**Kick-off: solar dragonfly**

Garden and gift shops ask us for a small ornament that comes to life in the sun. We will make a solar-powered moving dragonfly for a table, a windowsill or a flower pot. Nobody should have to switch it on, charge it or change anything in it.

**Volume and cost.** 3,000 a year. Factory cost €12, packed, for a shop price near €40.

**Movement**
- Starts by itself in a fifth of full sun, low winter sun included.
- In full sun the movement repeats two to five times a second, and should not look like clockwork.
- A child's finger can stop it without harm to either.

**Size and mass**
- At least 120 mm across the wings.
- Everything, moving or not, stays within a 300 mm circle and 220 mm above the table.
- Whole product 100 g at most, for postage.
- The figure, with whatever carries it, is also sold as a spare: 5 g at most. The customer fits it without tools.

**Supply rating for the label.** 1 V, 0.35 W in full sun.

**Use**
- Stands free on a level table in full sun and a draught of 1 m/s.
- For windier places it must also go on the wooden sticks that we pack with our other ornaments. They are nominally 5 mm and measure 4.8 to 5.1 mm.
- Outdoors from spring to autumn, showers included.

**Shop and suppliers.** We are a small ornament workshop with a bench for gluing and soldering, a paint corner, a lathe, a mill and saws. Within reach are firms for sheet metal, castings, plastics, rubber, 3D printing, springs, textiles, glass and packaging, and dealers in motors, batteries and solar panels.

**Design reasoning**

## What the brief really limits

The supply gives 0.35 W, and the product must stand free while something 120 mm wide moves on top of it. Tipping, more than strength, will set the masses. Three cases matter:

- full sun, when the moving figure pulls hardest on the stand;
- weak sun, when the drive must still start;
- a draught, which can push the figure into the stand or tip it.

## Circling on a spring

| Choice | Options | Decision |
| --- | --- | --- |
| Movement | flapping wings on a crank; a circling figure | Circling: a crank needs hinges and links that rub, wear and cost assembly time |
| Carrier | rigid arm; thin spring wire | Wire: a rigid arm repeats exactly, while a wire bobs with every cloud and draught |
| Drive | small fast motor with gears; slow motor, direct | Direct: gears add friction at starting and resist a finger |
| Panel | flat on top; leaning in front | Leaning: with the sun 25° up, a flat panel catches sin 25° = 42 % of the light |

The panel leans 25° from upright, so it faces a sun 25° up squarely and still catches cos 35° = 82 % at 60°. The user aims it by turning the whole product.

## Power from light to shaft

Two silicon cells in series give about 1 V. Each is 26 x 52 mm, so 0.35 W asks for 13 % of the 2.7 W that falls on them. They come as one resin-coated panel, 57 x 59 mm.

The motor is a flat solar type, 24.4 x 12.8 mm, with a 2 mm shaft. It starts at 0.5 V and 30 mA, which is 9 % of the panel's 350 mA. On 1 V it gives 0.8 mN m at stall and 0.6 at 280 rpm, so about 0.64 at 220 rpm. I estimate that air drag on the wings holds it near 220 rpm, or 3.7 turns a second.

At that speed the centre of mass of a 0.9 g figure circles at about 57 mm and pulls outward with 0.0009 x 23² x 0.057 = 27 mN. The pull acts 48 mm above the motor's rear bush, which makes 1.3 mN m, and the figure's weight adds 0.5. The bushes are 12.6 mm apart, so the front one carries 1.8 / 12.6 = 0.14 N. On the bush's 2 x 2 mm that is 0.035 MPa at 0.023 m/s, or 0.0008 MPa m/s. Oiled sintered bronze takes about 1.8, so the motor's own bearings are enough.

## Keeping it on its feet

The panel, 15 g centred 28 mm ahead of the shaft, draws the centre of mass of the 75 g product about 6 mm forward. The foot's edge is 17 mm out, which leaves 11 mm. The foot therefore bears 0.075 x 9.81 x 11 = 8 mN m.

The figure's pull acts about 95 mm above the table: 27 mN x 95 mm = 2.6 mN m. Its weight adds 0.5, so about 3 mN m in all. A 5 g figure on the same circle would make 17 mN m and tip the product. The spare's mass limit is therefore far too generous for the figure itself, and I aim at about 1 g, which leaves a reserve for draughts.

That settles the body. It has 4.3 cm³, which is 4.5 g in solid ABS but 0.65 g in foam of 150 kg/m³.

It also favours a solid wooden post. A 2 mm plastic shell would be 17 g lighter and bear only about 5 mN m, and it needs a mould. A metal foot would help, but costs postage and money.

## A wire that bobs above the panel

The wire is 0.4 mm stainless spring steel with 120 mm free. As a straight cantilever its stiffness would be 3EI/L³ = 0.41 N/m, or 3.4 Hz under 0.9 g. Arched as it is, I estimate 4.5 Hz. That lies near the 3.7 turns a second, so small disturbances set it bobbing. A 0.6 mm wire would more than double the frequency and look rigid. A 0.3 mm wire would move three times as far in the same draught, and 15° of downward bob already brings the tail within 2 mm of the table.

At 2 mN m, my allowance for a gust, the root sees 32M/πd³ = 320 MPa, and the tight 0.8 mm knee about 390. Hard spring wire this thin breaks near 2000 MPa, so a single gust does no harm. But some 700 hours of sun make ten million swings, and the knee's fatigue life must be proved before release.

The wire rises from a disc on the shaft, at 12 mm radius. It passes about 11 mm from the shaft's axis, which leaves the middle free for a thumb, and reaches the belly from behind the right wing. At rest that wing's lower edge passes about 11 mm above the panel's top edge. The tail hangs 21 mm above the table and circles 79 mm out, beyond the panel's lower corners at 49 mm. The motor turns anticlockwise seen from above, so the air lifts the right wing away from the panel.

## Pieces at 3,000 a year

| Piece | Material | Process | What that asks of the shape |
| --- | --- | --- | --- |
| Base | beech, oiled | turned, then milled and drilled | round post; slot and seat milled in one set-up |
| Disc | ASA | injection moulded | cored from below, 1° draft |
| Wire | stainless spring steel 301 | bent on a jig | two bend radii, 0.8 and 15 mm |
| Body | polyurethane foam | risen in a shut mould | oval section, open groove, slits with level floors |
| Wing, 2 | varnished fabric | die cut | flat and reversible, so one die serves both sides |
| Wing spar, 4 | PA6 line | cut to length | plain round |
| Motor, panel, hot melt | – | bought | – |

The €12 favours direct drive without switch or electronics, one wing die, and a motor and panel bought complete.

## Wood, water and two leads

The base is 35 mm across and 60 mm tall. Its motor pocket is 24.7 mm, so the wood can move round the 24.4 mm can. Two 50 mm leads run from the motor through an open slot to two studs on the panel's back. No lead crosses a moving joint.

The panel's seat is a flat only about 7 mm high, so a bed of polyamide hot melt fills the wedge below it. The bed also seals the studs and holds the leads.

The disc overhangs the pocket by more than 2 mm all round and sheds some rain. Water that gets past the motor runs down a 4 mm drain and out below the glue. The stick's socket starts at 5.2 mm and narrows to 4.6, so every stick from 4.8 to 5.1 mm wedges in it.

## Building and mending it

1. Solder motor and panel together, and prove the direction under a lamp.
2. Lower the motor into the base with a spot of glue, its leads going down the slot.
3. Gun in the hot melt and press the panel on, studs in the keyway.
4. Bond the spars under the wings and glue the wings into the body.
5. Glue the wire into the disc and then into the body. It is bent beforehand, with an allowance for 7 mm of sag.
6. Pack the figure separately. The customer pushes the disc on the shaft.

A damaged figure is replaced with its disc and wire. Motor and panel are glued in and are not meant to be changed.

## Check against the brief

| Target | Verdict |
| --- | --- |
| Starts in a fifth of full sun | To be tested; the motor needs 9 % of full current |
| Two to five repeats a second, not like clockwork | To be tested; estimate 3.7, and the bobbing must be judged by eye |
| Stopped by a finger | Met for finger and motor: 0.8 mN m at stall is 53 mN at the disc's rim and less further out, the panel limits the motor to 0.35 W, and the circling figure carries only about 1 mJ. To be tested for wings and wire |
| 120 mm across the wings | Met: 143 mm |
| 220 mm tall | Met: 162 mm at rest, 193 with the figure bobbed 28° up |
| 300 mm circle | To be tested; estimate 240 mm in full sun |
| 100 g | Met: 75 g |
| Spare 5 g, fitted without tools | Mass met: 3 g with disc and wire. It is pushed on by thumb; the force that the disc's crush ribs need is to be measured |
| 1 V, 0.35 W | Met by the panel's rating |
| Stands in full sun and a 1 m/s draught | To be tested; about 3 mN m in still air and an estimated 4.1 in the draught, against 8 |
| Sticks of 4.8 to 5.1 mm, for windier places | Fit met: the socket narrows from 5.2 to 4.6 mm. Wind above 1 m/s is to be tested; if the wing strikes the panel, the wire must carry the figure higher |
| Showers, spring to autumn | To be tested; the motor is not sealed |
| €12 | Not costed; needs prices for motor, panel, moulds and labour before release |

The tightest place is between right wing and panel: I estimate 3.6 mm in the draught. A figure a quarter heavier would brush there, so glue and paint must stay light. That stays open: either the wire must carry the figure higher, or a greatest mass must be set for the finished figure.

design.py (build123d, millimetres) builds the pieces and their assembly, and ends with product, the parts list, where each made piece names the folder of its shop programs. Its other words: bodies: what moves as one, the first standing still; joins: how the copies of a body hold; joints: a tree, each at 0 in the pose drawn; flexible: thin and springy; cables: drawn only; order: each copy with the way it comes from, and how far; show: about six seconds of the product at work; flexes: a piece that bends as the hinge; in_place: wound, tied or threaded where it sits; yearly: how many are made in a year; spec: the ratings, loads, sizes and flows of such a product; drives: what moves each axis; tools: tool points with their payload.

FILE: design.py
"""Solar dragonfly: a two-cell panel drives a flat motor in a beech base; a wire on the motor's disc carries the figure round."""

from math import atan2, cos, degrees, radians, sin, tan

from build123d import *


# Motor, RF-300 pattern: 24.4 x 12.8 can, 2 mm shaft. Its z = 0 is the front face, which looks at the sky and so has no screw holes.
CAN_D, CAN_H, CAN_WALL, CAN_EDGE = 24.4, 12.8, 0.5, 0.7
NOSE_D, NOSE_H = 6.4, 0.8
NOSE_RING_D, NOSE_RING_DEPTH = 8.4, 0.2  # pressed into the face round the nose
SHAFT_D, SHAFT_OUT, SHAFT_PLAY = 2, 10.5, 0.04
BUSH_D, BUSH_H = 5.4, 2  # front and rear
MAGNET_BORE, MAGNET_H, MAGNET_TOP = 19.4, 6.5, -1.8
CORE_D, CORE_H, CORE_TOP, CORE_HUB_D = 18.8, 3.5, -3.3, 5.2
POLES, POLE_W, SHOE_T, SHOE_GAP = 3, 2.6, 1.2, 2
COIL_FROM, COIL_LENGTH, COIL_T = 3.2, 4, 1.5
COMMUTATOR_D, COMMUTATOR_H, COMMUTATOR_TOP = 3.4, 2.6, -8.6
COLLAR_D, COLLAR_H, SEGMENT_GAP = 5.4, 0.6, 0.3
WASHER_D, WASHER_T, END_PLAY = 4, 0.3, 0.2
CAP_T, CAP_BOSS_D, CAP_BOSS_H = 1, 7.4, 1.6
BRUSH_T, BRUSH_W, BRUSH_Z, BRUSH_OVER = 0.15, 1.2, -10.3, 1.5
TERMINAL_X, TERMINAL_W, TERMINAL_OUT = 6, 1.6, 3.2
CAN_BORE = CAN_D - 2 * CAN_WALL
THRUST_Z = -CAN_H + CAP_T - BUSH_H
BRUSH_Y = (COMMUTATOR_D + BRUSH_T) / 2

# Base
BASE_D, BASE_H, BASE_EDGE, FOOT_CHAMFER = 35, 60, 2.5, 0.5
POCKET_D, POCKET_CHAMFER = 24.7, 0.3  # the play round the 24.4 can lets the wood move
RELIEF_D, RELIEF_H = 20, 5  # room for the motor's rear boss, its terminals and the leads' slack
SLOT_W, SLOT_L, SLOT_DEPTH = 3.2, 13, 12  # in the panel's seat and open at the top, so that the motor drops in with its leads on
KEYWAY_DEPTH = 1.1  # across the seat, as wide as the slot; the panel's two studs sit in its ends
# Water runs from the relief down the drain and out under the panel, below the glue and above the stick
DRAIN_D, OUTLET_D, OUTLET_Z, OUTLET_FALL = 4, 5, 30, 5
# A 5 mm planting stick is packed loose with the product; only its socket is drawn
# The socket guides a dowel of 4.8 to 5.1, then narrows: a push of 20 N wedges it against 40 mN m of twist.
SOCKET_D, SOCKET_END_D, SOCKET_GUIDE, SOCKET_DEPTH, SOCKET_CHAMFER = 5.2, 4.6, 10, 20, 0.5
DRILL_POINT = 118
LEAD_Z = BASE_H - CAN_H - RELIEF_H / 2
OUTLET = Location((0, 0, OUTLET_Z), (90 + OUTLET_FALL, 0, 0))  # its z runs outward

# Panel. Its origin is the middle of the top edge of its back; y runs up the slope.
PANEL_W, PANEL_L, PANEL_T, PANEL_CORNER = 57, 59, 2.8, 1
PANEL_TILT, PANEL_TOP_Y, PANEL_TOP_Z = 25, -14, 61
BOARD_T, RESIN_EDGE = 1.2, 3.5  # the resin curves down to the board over this width
CELL_W, CELL_L, CELL_T, CELL_GAP, TOP_BORDER = 26, 52, 0.2, 0.4, 6
FINGERS, FINGER_PITCH, FINGER_W, GRID_T, GRID_INSET = 14, 1.85, 0.2, 0.05, 1.2
RIBBON_W, RIBBON_T, RIBBON_SHORT = 1.6, 0.1, 0.4
RIBBON_TAIL, RIBBON_LAP = 1.2, 12
TRACK_W, TRACK_T, VIA_D = 2.5, 0.1, 0.8
STUD_X, STUD_Y, STUD_D, STUD_H, STUD_CHAMFER = 4, -4.5, 3, 1, 0.3  # tinned terminals on its back, which also place it on its seat
CELL_X = (CELL_W + CELL_GAP) / 2
CELL_Y = -TOP_BORDER - CELL_L / 2
CELL_Z = BOARD_T + RIBBON_T
VIA_X = CELL_X + CELL_W / 2 + RIBBON_TAIL / 2
CELLS = [Pos(side * CELL_X, CELL_Y, CELL_Z) for side in (-1, 1)]
GRIDS = [cell * Pos(Z=CELL_T) for cell in CELLS]
MINUS_RIBBON, LINK_RIBBON = [cell * Pos(Z=-RIBBON_T) for cell in CELLS]
PLUS_RIBBON = Pos(CELL_X + CELL_W / 2 + RIBBON_TAIL, CELL_Y, BOARD_T)
TRACK = Vector(VIA_X - STUD_X, CELL_Y - STUD_Y)  # from the plus stud to its plated hole
TRACK_ANGLE = degrees(atan2(TRACK.Y, TRACK.X))
TRACKS = [Pos(STUD_X, STUD_Y) * Rot(Z=TRACK_ANGLE), Pos(-STUD_X, STUD_Y) * Rot(Z=180 - TRACK_ANGLE)]
PANEL = Location((0, PANEL_TOP_Y, PANEL_TOP_Z), (90 - PANEL_TILT, 0, 0))

# Leads and the bed of adhesive behind the panel
LEAD_D, LEAD_X, LEAD_BEND, LEAD_DEPTH, SLACK_Y = 0.8, 0.5, 2.5, 5, 4.5  # 30 AWG, 50 long
BED_W, BED_BOTTOM, BED_TOP, BED_EDGE = 14, 40, 59.5, 3

# Disc. Its z = 0 is the top face.
DISC_D, DISC_T, DISC_EDGE, DISC_LOWER_EDGE, DISC_DRAFT = 30, 4, 1, 0.6, 1
DISC_WALL, RIM_WALL, HUB_FLOOR, DISC_FILLET = 2, 1.2, 1.5, 0.5  # cored from below
HUB_D, HUB_TIP_D, HUB_H, HUB_TAPER_H = 7.2, 6, 4.5, 2.5
HUB_BORE, HUB_CHAMFER = 2.3, 0.3
GRIP_RIBS, GRIP_D, GRIP_RIB_R, GRIP_L = 3, 1.8, 0.3, 4  # V-shaped crush ribs, 0.2 tight on the 2 mm shaft: a thumb pushes them on
ROOT_RADIUS, ROOT_ANGLE = 12, -68
# A diamond-shaped well in a boss takes the wire's hairpin: its middle leads it in and holds the glue, its tips key the two legs
WELL_DEPTH, WELL_ANGLE, WELL_ROUND, WELL_PLAY = 3, 20, 1, 0.05
BOSS_W, BOSS_L = 3.6, 5.2
DISC_Z = BASE_H + SHAFT_OUT + HUB_FLOOR

# Figure. Its origin is between the wing roots; x runs to the head, z out of the back.
FIGURE_AT, FIGURE_YAW, FIGURE_PITCH, FIGURE_ROLL = (-39, 0.5, 105.5), -9.5, -64.5, 84.5
TAIL_X, HEAD_X = -93, 15
BODY_PROFILE = [  # corners of the half section (x, radius) and their rounding
    (TAIL_X, 0, 0), (TAIL_X, 1.7, 1.5), (-83, 2.9, 60), (-55, 3.5, 500), (-15, 2.9, 5),  # abdomen
    (-6.5, 7.4, 12), (5.5, 7.5, 25), (HEAD_X, 5.1, 4.8), (HEAD_X, 0, 0)]  # thorax and head
BODY_FLAT = 0.7  # height over width of its oval section, which keeps the figure light enough for the base
DIHEDRAL, ROOT_W = 15, 10
# Each slit is a round-nosed wedge: the wing is glued to its sloping roof, and its floor is level so that the mould's blade draws sideways
SLIT_W, SLIT_FROM, SLIT_FLOOR, GLUE_LINE = 12, 3.3, 0.4, 0.05
ROOT_FROM, ROOT_ROUND = 3.4, 4.8  # the wing's root in the slit
GROOVE_FROM, GROOVE_TO, GROOVE_Z, GROOVE_DEPTH, GROOVE_W, GROOVE_DRAFT = -4.5, 5.5, -3.2, 2.5, 0.45, 12  # for the wire's tip
FIGURE = Pos(FIGURE_AT) * Rot(Z=FIGURE_YAW) * Rot(Y=FIGURE_PITCH) * Rot(X=FIGURE_ROLL)
LEFT, RIGHT = FIGURE * Rot(X=DIHEDRAL), FIGURE * Rot(X=180 - DIHEDRAL)  # the right wing is the left one turned over

# Wing pair, flat: x runs to the head, y out from the body's axis.
WING_T = 0.06  # varnished sheer fabric of 35 g/m2, thickness
WING_OUTLINE = [  # corners and their radii
    (ROOT_W / 2, ROOT_FROM, ROOT_ROUND), (ROOT_W / 2, 9, 2),
    (18.8, 33, 150), (41.5, 86, 6.5),  # leading edge, fore tip
    (8.3, 58.5, 0.5), (5, 84, 5),  # notch, hind tip
    (-20, 41.5, 34),  # trailing edge
    (-ROOT_W / 2, 9, 2), (-ROOT_W / 2, ROOT_FROM, ROOT_ROUND)]
# Under each lobe lies a spar of clear nylon line, from the slit nearly to the tip
SPAR_D, SPAR_L, SPAR_FROM, SPAR_X, FORE_SWEEP = 0.6, 65, 4, 1, 22
SPARS = [Pos(x, SPAR_FROM) * Rot(Z=-sweep) * Rot(X=-90) for x, sweep in ((SPAR_X, FORE_SWEEP), (-SPAR_X, 0))]

# Wire: a hairpin in the disc, a knee, a rise that leaves 20 mm free over the hub for a thumb, an arch behind the right wing, and a tip in the thorax.
# 120 mm of it are free. The 0.9 g figure swings on it at 4.5 Hz, near the 3.6 turns a second of its circling, so that a draught or a cloud sets it bobbing.
WIRE_D, WIRE_BEND, KNEE_H = 0.4, 0.8, 1
HAIRPIN_W, HAIRPIN_SUNK, ARCH_R = 2.4, 0.4, 15
RISE_CORNER, ARCH_CORNER = (-19, -16, 95), (5, 60, 70)
BELLY_CORNER, TIP_FROM, TIP_TO = (10, 0, -28), -3, 5  # in the figure's frame
# It is drawn as it sits under the figure. Unloaded, its bends (from the hairpin on) differ by these degrees, which takes up 7 mm of sag
WIRE_FREE = [0, 0, -7, -1, -1, -4, 0]
DISC = Location((0, 0, DISC_Z), (0, 0, ROOT_ANGLE))
HAIRPIN_Z = WIRE_D / 2 - WELL_DEPTH


def at(frame, *point):
    """A point of a frame, in the product's coordinates."""
    return (frame * Pos(point)).position


WIRE_ROOT = at(DISC, ROOT_RADIUS, 0, 0)
WIRE_CORNERS = [
    at(DISC, ROOT_RADIUS, -HAIRPIN_W, -HAIRPIN_SUNK), at(DISC, ROOT_RADIUS, -HAIRPIN_W, HAIRPIN_Z), at(DISC, ROOT_RADIUS, 0, HAIRPIN_Z),
    at(DISC, ROOT_RADIUS, 0, KNEE_H), Vector(RISE_CORNER), Vector(ARCH_CORNER),
    at(FIGURE, *BELLY_CORNER), at(FIGURE, TIP_FROM, 0, GROOVE_Z), at(FIGURE, TIP_TO, 0, GROOVE_Z)]
WIRE_RADII = [WIRE_BEND, WIRE_BEND, WIRE_BEND, ARCH_R, ARCH_R, ARCH_R, WIRE_BEND]

UP = (Align.CENTER, Align.CENTER, Align.MIN)
DOWN = (Align.CENTER, Align.CENTER, Align.MAX)


def bent_path(corners, radii):
    """Straights through the corners, with a bend of the given radius at each inner one."""
    with BuildLine() as path:
        start = corners[0]
        for before, corner, after, radius in zip(corners, corners[1:], corners[2:], radii):
            way_in, way_out = (corner - before).normalized(), (after - corner).normalized()
            setback = radius * tan(radians(way_in.get_angle(way_out) / 2))
            Line(start, corner - way_in * setback)
            start = corner + way_out * setback
            TangentArc(corner - way_in * setback, start, tangent=way_in)
        Line(start, corners[-1])
    return path.wire()


def rounded_outline(corners):
    """A face through the corners (x, y, radius), each rounded by its radius."""
    with BuildSketch() as outline:
        Polygon(*[corner[:2] for corner in corners], align=None)
        for x, y, radius in corners:
            if radius:
                fillet(outline.vertices().sort_by_distance((x, y, 0))[0], radius)
    return outline.sketch


def lead_way(side):
    """A lead's way from the relief, out and up through the slot, and along the keyway to its stud."""
    corners = [(LEAD_X, -SLOT_L, -SLOT_DEPTH), (LEAD_X, -SLOT_L, -LEAD_DEPTH), (LEAD_X, STUD_Y, -STUD_H / 2), (STUD_X - STUD_D / 4, STUD_Y, -STUD_H / 2)]
    return bent_path([at(PANEL, side * x, y, z) for x, y, z in corners], [LEAD_BEND, LEAD_BEND])


def point_length(d):
    """How far a drill's point runs ahead of its full diameter."""
    return d / 2 / tan(radians(DRILL_POINT / 2))


def make_base():
    with BuildPart() as base:
        Cylinder(BASE_D / 2, BASE_H, align=UP)
        fillet(base.edges().filter_by(GeomType.CIRCLE).sort_by(Axis.Z)[-1], BASE_EDGE)
        chamfer(base.edges().filter_by(GeomType.CIRCLE).sort_by(Axis.Z)[0], FOOT_CHAMFER)
        with Locations((0, 0, BASE_H)):
            CounterSinkHole(POCKET_D / 2, POCKET_D / 2 + POCKET_CHAMFER, CAN_H, 90)
            Hole(RELIEF_D / 2, CAN_H + RELIEF_H)
            Hole(DRAIN_D / 2, BASE_H - OUTLET_Z)
        with Locations(OUTLET * Pos(Z=-OUTLET_D / 2)):  # the drain's outlet
            Cylinder(OUTLET_D / 2, BASE_D, align=UP, mode=Mode.SUBTRACT)
            Cone(0, OUTLET_D / 2, point_length(OUTLET_D), align=DOWN, mode=Mode.SUBTRACT)
        with BuildSketch(Plane.XZ):  # stick socket
            Polygon((0, 0), (SOCKET_D / 2 + SOCKET_CHAMFER, 0), (SOCKET_D / 2, SOCKET_CHAMFER), (SOCKET_D / 2, SOCKET_GUIDE),
                    (SOCKET_END_D / 2, SOCKET_DEPTH), (0, SOCKET_DEPTH + point_length(SOCKET_END_D)), align=None)
        revolve(axis=Axis.Z, mode=Mode.SUBTRACT)
        split(bisect_by=Plane(PANEL), keep=Keep.BOTTOM)  # the panel's seat
        with BuildSketch(Plane(PANEL)):  # lead slot
            SlotCenterPoint((0, -SLOT_L / 2), (0, -SLOT_L), SLOT_W)
        extrude(amount=-SLOT_DEPTH, mode=Mode.SUBTRACT)
        with BuildSketch(Plane(PANEL)):  # keyway
            SlotCenterPoint((0, STUD_Y), (STUD_X, STUD_Y), SLOT_W)
        extrude(amount=-KEYWAY_DEPTH, mode=Mode.SUBTRACT)
    return base.part


def make_motor_can():
    with BuildPart() as can:
        Cylinder(CAN_D / 2, CAN_H, align=DOWN)
        fillet(can.edges().filter_by(GeomType.CIRCLE).sort_by(Axis.Z)[-1], CAN_EDGE)
        with Locations((0, 0, -CAN_WALL)):
            Cylinder(CAN_BORE / 2, CAN_H, align=DOWN, mode=Mode.SUBTRACT)
        Cylinder(NOSE_RING_D / 2, NOSE_RING_DEPTH, align=DOWN, mode=Mode.SUBTRACT)
        with Locations((0, 0, NOSE_H)):
            Cylinder(NOSE_D / 2, NOSE_H + NOSE_RING_DEPTH, align=DOWN)
        Hole(BUSH_D / 2)
    return can.part


def make_motor_bush():
    with BuildPart() as bush:
        Cylinder(BUSH_D / 2, BUSH_H, align=DOWN)
        Hole((SHAFT_D + SHAFT_PLAY) / 2)
    return bush.part


def make_motor_magnet():
    with BuildPart() as magnet:
        Cylinder(CAN_BORE / 2, MAGNET_H, align=DOWN)
        Hole(MAGNET_BORE / 2)
    return magnet.part


def make_motor_cap():
    with BuildPart() as cap:
        Cylinder(CAN_BORE / 2, CAP_T, align=UP)
        Cylinder(CAP_BOSS_D / 2, CAP_BOSS_H, align=DOWN)
        with Locations((0, 0, CAP_T)):
            Hole(BUSH_D / 2, BUSH_H)  # its floor is the shaft's thrust face
        with Locations((TERMINAL_X, BRUSH_Y), (-TERMINAL_X, -BRUSH_Y)):
            Box(TERMINAL_W, BRUSH_T, CAP_T, align=UP, mode=Mode.SUBTRACT)
    return cap.part


def make_motor_brush():
    with BuildPart() as brush:
        with BuildSketch(Plane.XZ):
            with Locations((-BRUSH_OVER, BRUSH_Z)):  # leaf
                Rectangle(TERMINAL_X + BRUSH_OVER, BRUSH_W, align=(Align.MIN, Align.CENTER))
            with Locations((TERMINAL_X, BRUSH_Z + BRUSH_W / 2)):  # terminal
                Rectangle(TERMINAL_W, CAN_H + TERMINAL_OUT + BRUSH_Z + BRUSH_W / 2, align=(Align.CENTER, Align.MAX))
        extrude(amount=BRUSH_T / 2, both=True)
    return brush.part


def make_motor_shaft():
    with BuildPart() as shaft:
        Cylinder(SHAFT_D / 2, SHAFT_OUT - THRUST_Z, align=UP)
        chamfer(shaft.edges().filter_by(GeomType.CIRCLE), HUB_CHAMFER)
    return shaft.part


def make_motor_core():
    with BuildPart() as core:
        with BuildSketch():
            Circle(CORE_D / 2)
            Circle(CORE_D / 2 - SHOE_T, mode=Mode.SUBTRACT)
            with PolarLocations(CORE_D / 2, POLES, start_angle=180 / POLES):
                Rectangle(4 * SHOE_T, SHOE_GAP, mode=Mode.SUBTRACT)
            with PolarLocations(0, POLES):
                Rectangle((CORE_D - SHOE_T) / 2, POLE_W, align=(Align.MIN, Align.CENTER))
            Circle(CORE_HUB_D / 2)
            Circle(SHAFT_D / 2, mode=Mode.SUBTRACT)
        extrude(amount=-CORE_H)
    return core.part


def make_motor_coil():
    with BuildPart() as coil:
        with BuildSketch(Plane.YZ.offset(COIL_FROM)):
            RectangleRounded(POLE_W + 2 * COIL_T, CORE_H + 2 * COIL_T, COIL_T)
            Rectangle(POLE_W, CORE_H, mode=Mode.SUBTRACT)
        extrude(amount=COIL_LENGTH)
    return coil.part


def make_motor_commutator():
    with BuildPart() as commutator:
        Cylinder(COMMUTATOR_D / 2, COMMUTATOR_H, align=DOWN)
        with PolarLocations(COMMUTATOR_D / 2, POLES, start_angle=180 / POLES):
            Box(2 * SEGMENT_GAP, SEGMENT_GAP, COMMUTATOR_H, align=DOWN, mode=Mode.SUBTRACT)
        Cylinder(COLLAR_D / 2, COLLAR_H, align=DOWN)
        Hole(SHAFT_D / 2)
    return commutator.part


def make_motor_washer():
    with BuildPart() as washer:
        Cylinder(WASHER_D / 2, WASHER_T, align=DOWN)
        Hole(SHAFT_D / 2)
    return washer.part


def make_panel_track():
    """A terminal stud, and copper in the board's back from there to a plated hole."""
    with BuildPart() as track:
        with BuildSketch():
            SlotCenterPoint((TRACK.length / 2, 0), (0, 0), TRACK_W)
        extrude(amount=TRACK_T)
        with Locations((TRACK.length, 0)):
            Cylinder(VIA_D / 2, BOARD_T, align=UP)
        Cylinder(STUD_D / 2, STUD_H, align=DOWN)
        chamfer(track.edges().sort_by(Axis.Z)[0], STUD_CHAMFER)
    return track.part


def make_panel_board():
    track = make_panel_track()
    with BuildPart() as board:
        with BuildSketch():
            RectangleRounded(PANEL_W, PANEL_L, PANEL_CORNER, align=(Align.CENTER, Align.MAX))
        extrude(amount=BOARD_T)
        with Locations(*TRACKS):
            add(track, mode=Mode.SUBTRACT)
    return board.part


def make_solar_cell():
    with BuildPart() as cell:
        Box(CELL_W, CELL_L, CELL_T, align=UP)
    return cell.part


def make_cell_grid():
    """The cell's silver front contact: fingers, an edge line and the bus bar."""
    with BuildPart() as grid:
        with BuildSketch():
            with GridLocations(FINGER_PITCH, 0, FINGERS, 1):
                Rectangle(FINGER_W, CELL_L - 2 * GRID_INSET)
            with Locations((0, CELL_L / 2 - GRID_INSET)):
                Rectangle(CELL_W, FINGER_W)
            Rectangle(CELL_W, RIBBON_W)
        extrude(amount=GRID_T)
    return grid.part


def stepped_ribbon(tail):
    """Lies on a cell's bus bar, and steps down past the cell's edge into a tail on the board."""
    top = RIBBON_T + CELL_T + GRID_T
    step, end, tip = -CELL_X + RIBBON_T / 2, CELL_W / 2 - RIBBON_SHORT, -CELL_W / 2 - tail
    with BuildPart() as ribbon:
        with BuildSketch(Plane.XZ):
            Polygon((end, top), (end, top + RIBBON_T), (step - RIBBON_T, top + RIBBON_T), (step - RIBBON_T, RIBBON_T),
                    (tip, RIBBON_T), (tip, 0), (step, 0), (step, top), align=None)
        extrude(amount=RIBBON_W / 2, both=True)
    return ribbon.part


def make_minus_ribbon():
    """From the left cell's face to the minus track."""
    return stepped_ribbon(RIBBON_TAIL)


def make_link_ribbon():
    """From the right cell's face to the left cell's back: the cells are in series."""
    return stepped_ribbon(RIBBON_LAP)


def make_plus_ribbon():
    """From the right cell's back to the plus track."""
    with BuildPart() as ribbon:
        Box(RIBBON_LAP, RIBBON_W, RIBBON_T, align=(Align.MAX, Align.CENTER, Align.MIN))
    return ribbon.part


def make_panel_resin():
    embedded = [(make_solar_cell(), CELLS), (make_cell_grid(), GRIDS),
                (make_minus_ribbon(), [MINUS_RIBBON]), (make_link_ribbon(), [LINK_RIBBON]), (make_plus_ribbon(), [PLUS_RIBBON])]
    with BuildPart() as resin:
        for step in range(5):  # sections of the meniscus, a parabola
            inset, below = RESIN_EDGE * step / 4, (PANEL_T - BOARD_T) * (1 - step / 4) ** 2
            with BuildSketch(Plane((0, -PANEL_L / 2, PANEL_T - below))):
                RectangleRounded(PANEL_W - 2 * inset, PANEL_L - 2 * inset, PANEL_CORNER)
        loft()
        for part, places in embedded:
            with Locations(*places):
                add(part, mode=Mode.SUBTRACT)
    return resin.part


def make_glue_bed():
    """Hot melt in the wedge between base and panel; it fills slot and keyway, and so seals the studs and grips the leads."""
    base, track, ways = make_base(), make_panel_track(), [lead_way(side) for side in (-1, 1)]
    with BuildPart() as bed:
        with BuildSketch(Plane.XZ):
            with Locations((0, BED_BOTTOM)):
                RectangleRounded(BED_W, BED_TOP - BED_BOTTOM, BED_EDGE, align=(Align.CENTER, Align.MIN))
        extrude(amount=BASE_D)
        split(bisect_by=Plane(PANEL), keep=Keep.BOTTOM)
        Cylinder(POCKET_D / 2, BASE_H, align=UP, mode=Mode.SUBTRACT)
        add(base, mode=Mode.SUBTRACT)
        with Locations(*[PANEL * place for place in TRACKS]):
            add(track, mode=Mode.SUBTRACT)
        for way in ways:
            with BuildSketch(Plane(way @ 0, z_dir=way % 0)):
                Circle(LEAD_D / 2)
            sweep(path=way, mode=Mode.SUBTRACT)
    return bed.part


def make_disc(well=True):
    lean = tan(radians(DISC_DRAFT))
    rim, bore = DISC_D / 2, HUB_BORE / 2
    tip, hollow = -DISC_T - HUB_H, DISC_T - DISC_WALL
    knee = tip + HUB_TAPER_H
    leg = (WIRE_D + WELL_PLAY) / 2
    along = HAIRPIN_W / 2 + leg / sin(radians(WELL_ANGLE))
    across = along * tan(radians(WELL_ANGLE))
    diamond = rounded_outline([(across, 0, WELL_ROUND), (0, along, leg), (-across, 0, WELL_ROUND), (0, -along, leg)])
    with BuildPart() as disc:
        with BuildSketch(Plane.XZ):
            add(rounded_outline([
                (0, 0, 0), (0, -HUB_FLOOR, 0), (bore, -HUB_FLOOR, 0),  # bore; the shaft stops on its floor
                (bore, tip + HUB_CHAMFER, 0), (bore + HUB_CHAMFER, tip, 0),  # lead-in
                (HUB_TIP_D / 2, tip, DISC_FILLET), (HUB_D / 2, knee, 0), (HUB_D / 2 - (knee + DISC_WALL) * lean, -DISC_WALL, DISC_FILLET),  # hub
                (rim - RIM_WALL - hollow * lean, -DISC_WALL, DISC_FILLET), (rim - RIM_WALL, -DISC_T, 0),
                (rim, -DISC_T, DISC_LOWER_EDGE), (rim - DISC_T * lean, 0, DISC_EDGE)]))  # rim
        revolve(axis=Axis.Z)
        with BuildSketch(Plane.XY.offset(-HUB_FLOOR)):  # crush ribs
            with PolarLocations(GRIP_D / 2 + GRIP_RIB_R, GRIP_RIBS):
                RegularPolygon(GRIP_RIB_R, 3, rotation=180)
        extrude(amount=-GRIP_L)
        with BuildSketch(Plane.XY.offset(-DISC_WALL)):  # boss, run into the rim
            with Locations((ROOT_RADIUS - BOSS_W / 2, -HAIRPIN_W / 2)):
                RectangleRounded(2 * BOSS_W, BOSS_L, RIM_WALL, align=(Align.MIN, Align.CENTER))
            Circle(rim - 2 * RIM_WALL / 3, mode=Mode.INTERSECT)
        extrude(amount=-hollow, taper=DISC_DRAFT)
        if well:
            with BuildSketch():
                with Locations((ROOT_RADIUS, -HAIRPIN_W / 2)):
                    add(diamond)
            extrude(amount=-WELL_DEPTH, mode=Mode.SUBTRACT)
    return disc.part


def make_wire():
    path = bent_path([corner - WIRE_ROOT for corner in WIRE_CORNERS], WIRE_RADII)
    with BuildPart() as wire:
        with BuildSketch(Plane(path @ 0, z_dir=path % 0)):
            Circle(WIRE_D / 2)
        sweep(path=path)
    return wire.part


def slit_blades(length):
    """The wedges that form the left and the right wing's slit."""
    nose = SLIT_FROM + SLIT_W / 2
    with BuildPart() as blade:
        with BuildSketch(Plane.XY.rotated((DIHEDRAL, 0, 0)).offset(WING_T / 2 + GLUE_LINE)):
            SlotCenterPoint((0, nose + length / 2), (0, nose), SLIT_W)
        extrude(amount=-SLIT_W)
        split(bisect_by=Plane.XY.offset(SLIT_FLOOR), keep=Keep.TOP)
    return [blade.part, mirror(blade.part, about=Plane.XZ)]


def make_body():
    slits = slit_blades(ROOT_W)
    with BuildPart() as body:
        with BuildSketch(Plane.XZ):
            add(rounded_outline(BODY_PROFILE))
        revolve(axis=Axis.X)
        scale(by=(1, 1, BODY_FLAT), about=(0, 0, 0))
        with BuildSketch(Plane.YZ.offset(GROOVE_FROM)):  # groove in the belly
            with Locations((0, GROOVE_Z)):
                Circle(GROOVE_W / 2)
                lip, deep = GROOVE_W / 2 * cos(radians(GROOVE_DRAFT)), GROOVE_W / 2 * sin(radians(GROOVE_DRAFT))
                mouth = lip + GROOVE_DEPTH * tan(radians(GROOVE_DRAFT))
                Polygon((lip, deep), (-lip, deep), (-mouth, deep - GROOVE_DEPTH), (mouth, deep - GROOVE_DEPTH), align=None)
        extrude(amount=GROOVE_TO - GROOVE_FROM, mode=Mode.SUBTRACT)
        add(slits, mode=Mode.SUBTRACT)
    return body.part


def make_wing():
    with BuildPart() as wing:
        with BuildSketch():
            add(rounded_outline(WING_OUTLINE))
        extrude(amount=WING_T / 2, both=True)
    return wing.part


def make_wing_spar():
    with BuildPart() as spar:
        Cylinder(SPAR_D / 2, SPAR_L, align=UP)
    return spar.part


MOTOR = Pos(Z=BASE_H)
SPAR_Z = -(WING_T + SPAR_D) / 2

if __name__ == "__main__":
    bush, brush, coil, washer = make_motor_bush(), make_motor_brush(), make_motor_coil(), make_motor_washer()
    track, cell, grid = make_panel_track(), make_solar_cell(), make_cell_grid()
    wing, spar = make_wing(), make_wing_spar()
    assembly = Compound(children=[
        Location() * make_base(),  # Base-1
        MOTOR * make_motor_can(),  # Motor can-1
        *[MOTOR * Pos(Z=z) * bush for z in (NOSE_H, THRUST_Z + BUSH_H)],  # Motor bush
        MOTOR * Pos(Z=MAGNET_TOP) * make_motor_magnet(),  # Motor magnet-1
        MOTOR * Pos(Z=-CAN_H) * make_motor_cap(),  # Motor end cap-1
        *[MOTOR * Rot(Z=angle) * Pos(Y=BRUSH_Y) * brush for angle in (0, 180)],  # Motor brush
        MOTOR * Pos(Z=THRUST_Z) * make_motor_shaft(),  # Motor shaft-1
        MOTOR * Pos(Z=CORE_TOP) * make_motor_core(),  # Motor core-1
        *[MOTOR * Pos(Z=CORE_TOP - CORE_H / 2) * Rot(Z=k * 360 / POLES) * coil for k in range(POLES)],  # Motor coil
        MOTOR * Pos(Z=COMMUTATOR_TOP) * make_motor_commutator(),  # Motor commutator-1
        *[MOTOR * Pos(Z=z) * washer for z in (NOSE_H - BUSH_H - END_PLAY, COMMUTATOR_TOP - COMMUTATOR_H)],  # Motor washer
        PANEL * make_panel_board(),  # Panel board-1
        *[PANEL * place * track for place in TRACKS],  # Panel track
        *[PANEL * place * cell for place in CELLS],  # Solar cell
        *[PANEL * place * grid for place in GRIDS],  # Cell grid
        PANEL * MINUS_RIBBON * make_minus_ribbon(),  # Minus ribbon-1
        PANEL * LINK_RIBBON * make_link_ribbon(),  # Link ribbon-1
        PANEL * PLUS_RIBBON * make_plus_ribbon(),  # Plus ribbon-1
        PANEL * make_panel_resin(),  # Panel resin-1
        Location() * make_glue_bed(),  # Glue bed-1
        DISC * make_disc(),  # Disc-1
        Pos(WIRE_ROOT) * make_wire(),  # Wire-1
        FIGURE * make_body(),  # Body-1
        LEFT * wing,  # Wing-1
        RIGHT * wing,  # Wing-2
        *[side * Pos(Z=z) * place * spar for side, z in ((LEFT, SPAR_Z), (RIGHT, -SPAR_Z)) for place in SPARS],  # Wing spar
    ])

MOTOR_UNIT = "solar DC motor RF-300, 24.4 x 12.8, closed face, 0.5 to 3 V, starts at 30 mA"
PANEL_UNIT = "epoxy solar panel 57 x 59, 1 V 350 mA"
STATOR = ["Motor can-1", "Motor bush-1", "Motor bush-2", "Motor magnet-1", "Motor end cap-1", "Motor brush-1", "Motor brush-2"]
ROTOR = ["Motor shaft-1", "Motor core-1", "Motor coil-1", "Motor coil-2", "Motor coil-3", "Motor commutator-1", "Motor washer-1", "Motor washer-2"]
PANEL_PARTS = ["Panel board-1", "Panel track-1", "Panel track-2", "Solar cell-1", "Solar cell-2", "Cell grid-1", "Cell grid-2",
               "Minus ribbon-1", "Link ribbon-1", "Plus ribbon-1", "Panel resin-1"]
LEFT_SPARS, RIGHT_SPARS = ["Wing spar-1", "Wing spar-2"], ["Wing spar-3", "Wing spar-4"]
THORAX_SEAT = at(FIGURE, TIP_FROM, 0, GROOVE_Z)
BOB_AXIS = Vector(0, 0, 1).cross(THORAX_SEAT - WIRE_ROOT).normalized()


def lead(side, colour):
    """From a motor terminal, round a loop of slack, through the slot and the glue bed to a stud."""
    way = lead_way(side)
    slack = [((side * TERMINAL_X, side * BRUSH_Y + BRUSH_T / 2, LEAD_Z), (0, 1, 0)), ((side * TERMINAL_X, SLACK_Y, LEAD_Z), (0, 1, 0)),
             ((side * (TERMINAL_X + LEAD_X) / 2, SLACK_Y + (TERMINAL_X - LEAD_X) / 2, LEAD_Z), (-side, 0, 0)), ((side * LEAD_X, SLACK_Y, LEAD_Z), (0, -1, 0))]
    ends = [(edge @ 1, edge % 1) for edge in way.order_edges()]
    return {"d": LEAD_D, "finish": colour, "through": [["base", point, heading] for point, heading in [*slack, (way @ 0, way % 0), *ends]]}


product = {
    "name": "Solar dragonfly ornament",
    "yearly": 3000,
    "pieces": {
        "Base": {"folder": "base", "material": "beech", "finish": "#cf9462 oiled beech"},
        "Disc": {"folder": "disc", "material": "ASA", "finish": "black plastic"},
        "Wire": {"folder": "wire", "material": "stainless spring steel 301", "finish": "stainless steel", "flexible": True},
        "Body": {"folder": "body", "material": "foam", "finish": "#dd7a1e foam"},
        "Wing": {"folder": "wing", "material": "fabric", "finish": "#e6ebe2 fabric"},
        "Wing spar": {"folder": "wing_spar", "material": "PA6", "finish": "clear"},
        "Motor can": {"bought": MOTOR_UNIT, "material": "steel DC01", "finish": "zinc steel", "grams": 6},
        "Motor bush": {"bought": MOTOR_UNIT, "material": "sintered bronze", "finish": "brass", "grams": 0.25},
        "Motor magnet": {"bought": MOTOR_UNIT, "material": "ferrite", "finish": "dark grey plastic", "grams": 4.3},
        "Motor end cap": {"bought": MOTOR_UNIT, "material": "PA6-GF30", "finish": "black plastic", "grams": 0.8},
        "Motor brush": {"bought": MOTOR_UNIT, "material": "phosphor bronze", "finish": "brass", "grams": 0.03},
        "Motor shaft": {"bought": MOTOR_UNIT, "material": "stainless steel 420", "finish": "stainless steel", "grams": 0.6},
        "Motor core": {"bought": MOTOR_UNIT, "material": "electrical steel M400-50A", "finish": "steel", "grams": 3.5},
        "Motor coil": {"bought": MOTOR_UNIT, "material": "copper", "finish": "copper", "grams": 0.8},
        "Motor commutator": {"bought": MOTOR_UNIT, "material": "copper", "finish": "copper", "grams": 0.15},
        "Motor washer": {"bought": MOTOR_UNIT, "material": "acetal (POM)", "finish": "white plastic", "grams": 0.01},
        "Panel board": {"bought": PANEL_UNIT, "material": "FR4", "finish": "#050508 plastic", "grams": 7.5},
        "Panel track": {"bought": PANEL_UNIT, "material": "copper", "finish": "tin", "grams": 0.15},
        "Solar cell": {"bought": PANEL_UNIT, "material": "silicon", "finish": "#1a1d3e paint", "grams": 0.6},
        "Cell grid": {"bought": PANEL_UNIT, "material": "silver", "finish": "#b4b6c8 paint", "grams": 0.05},
        "Minus ribbon": {"bought": PANEL_UNIT, "material": "copper", "finish": "tin", "grams": 0.04},
        "Link ribbon": {"bought": PANEL_UNIT, "material": "copper", "finish": "tin", "grams": 0.05},
        "Plus ribbon": {"bought": PANEL_UNIT, "material": "copper", "finish": "tin", "grams": 0.02},
        "Panel resin": {"bought": PANEL_UNIT, "material": "epoxy", "finish": "#565e9c clear", "grams": 5.4},
        "Glue bed": {"bought": "polyamide hot-melt resin adhesive, -40 to 120 C", "material": "polyamide hot melt", "finish": "#e6e0c8 plastic", "grams": 0.85},
    },
    "bodies": {"base": [], "rotor": [*ROTOR, "Disc-1"], "figure": ["Wire-1", "Body-1", "Wing-1", "Wing-2", *LEFT_SPARS, *RIGHT_SPARS]},
    "joins": [
        ["Motor can-1", "Base-1", "glue"], ["Panel board-1", "Base-1", "glue"],
        ["Glue bed-1", "Base-1", "glue"], ["Glue bed-1", "Panel board-1", "glue"],
        ["Panel resin-1", "Panel board-1", "glue"],  # cast on by the panel's maker
        ["Disc-1", "Motor shaft-1", "press"], ["Wire-1", "Disc-1", "glue"], ["Wire-1", "Body-1", "glue"],
        *[[spar, "Wing-1", "glue"] for spar in LEFT_SPARS], *[[spar, "Wing-2", "glue"] for spar in RIGHT_SPARS],
        *[[f"Wing-{k}", "Body-1", "glue"] for k in (1, 2)],
    ],
    "joints": [
        # Anticlockwise from above, so that the head leads the tail and the air lifts the right wing off the panel.
        {"name": "spin", "type": "hinge", "on": "base", "moves": "rotor", "at": [0, 0, BASE_H], "axis": [0, 0, 1]},
        # The wire bends along its whole length, and sways sideways and twists as well
        {"name": "bob", "type": "hinge", "on": "rotor", "moves": "figure", "at": WIRE_ROOT, "axis": BOB_AXIS, "range": [-28, 15], "flexes": "Wire-1"},
    ],
    # Direct drive: on 1 V the motor gives 0.8 mN m at stall, and 0.6 at 280 rpm.
    # In full sun the figure swings out by 12 mm and the air holds it to 220 rpm; it then rocks the base with 3.1 mN m, against the 7.9 that the foot bears.
    "drives": [{"joint": "spin", "by": ["Motor can-1", "Motor shaft-1"], "rated": 0.0006, "peak": 0.0008, "speed": 1680}],
    "tools": [{"on": "Body-1", "at": FIGURE_AT, "payload_kg": 0.005}],
    # Supply: the panel alone, 1 V and 350 mA in full sun; it has no switch, driver, sensor or stop button, and shade stops it.
    # Red lead: plus stud to the motor's plus terminal. Black lead: minus terminal to the minus stud. Both are soldered and potted against the weather.
    "cables": [lead(1, "red plastic"), lead(-1, "black plastic")],
    "order": [
        {"put": ["Base-1"]},
        # Motor and panel are soldered together on the bench and run under a lamp, which proves their polarity; the leads go down the open slot.
        {"put": [*STATOR, *ROTOR], "from": [0, 0, 1], "travel": 25},
        {"put": ["Glue bed-1"], "in_place": "poured"},  # gunned on as a bead that the panel spreads
        {"put": PANEL_PARTS, "from": Plane(PANEL).z_dir, "travel": 20},  # studs into the keyway; the hot melt holds after 20 s
        {"group": "dragonfly", "steps": [
            {"put": ["Disc-1"]},
            {"put": ["Wire-1"], "from": [0, 0, 1], "travel": 15},  # fully bent, into black epoxy in the well
            {"group": "insect", "steps": [
                {"put": ["Body-1"]},
                {"group": "left wing", "steps": [{"put": ["Wing-1"]}, {"put": LEFT_SPARS, "from": -Plane(LEFT).z_dir, "travel": 10}]},
                {"put": ["@left wing"], "from": Plane(LEFT).y_dir, "travel": 15},
                {"group": "right wing", "steps": [{"put": ["Wing-2"]}, {"put": RIGHT_SPARS, "from": Plane(RIGHT).z_dir, "travel": 10}]},
                {"put": ["@right wing"], "from": Plane(RIGHT).y_dir, "travel": 15}]},
            {"put": ["@insect"], "from": Plane(FIGURE).z_dir, "travel": 40}]},
        {"put": ["@dragonfly"], "from": [0, 0, 1], "travel": 70},
    ],
    "show": [
        {"move": {"spin": 180, "bob": 10}, "seconds": 1.2},
        *[{"move": {"spin": 180 * half_turn, "bob": 10 if half_turn % 2 else -5}, "seconds": 0.7, "steady": True} for half_turn in range(2, 8)],
        {"move": {"spin": 1440, "bob": 0}, "seconds": 0.7, "steady": True},
    ],
    "spec": {"grams": 75, "volts": 1, "watts": 0.35},
}
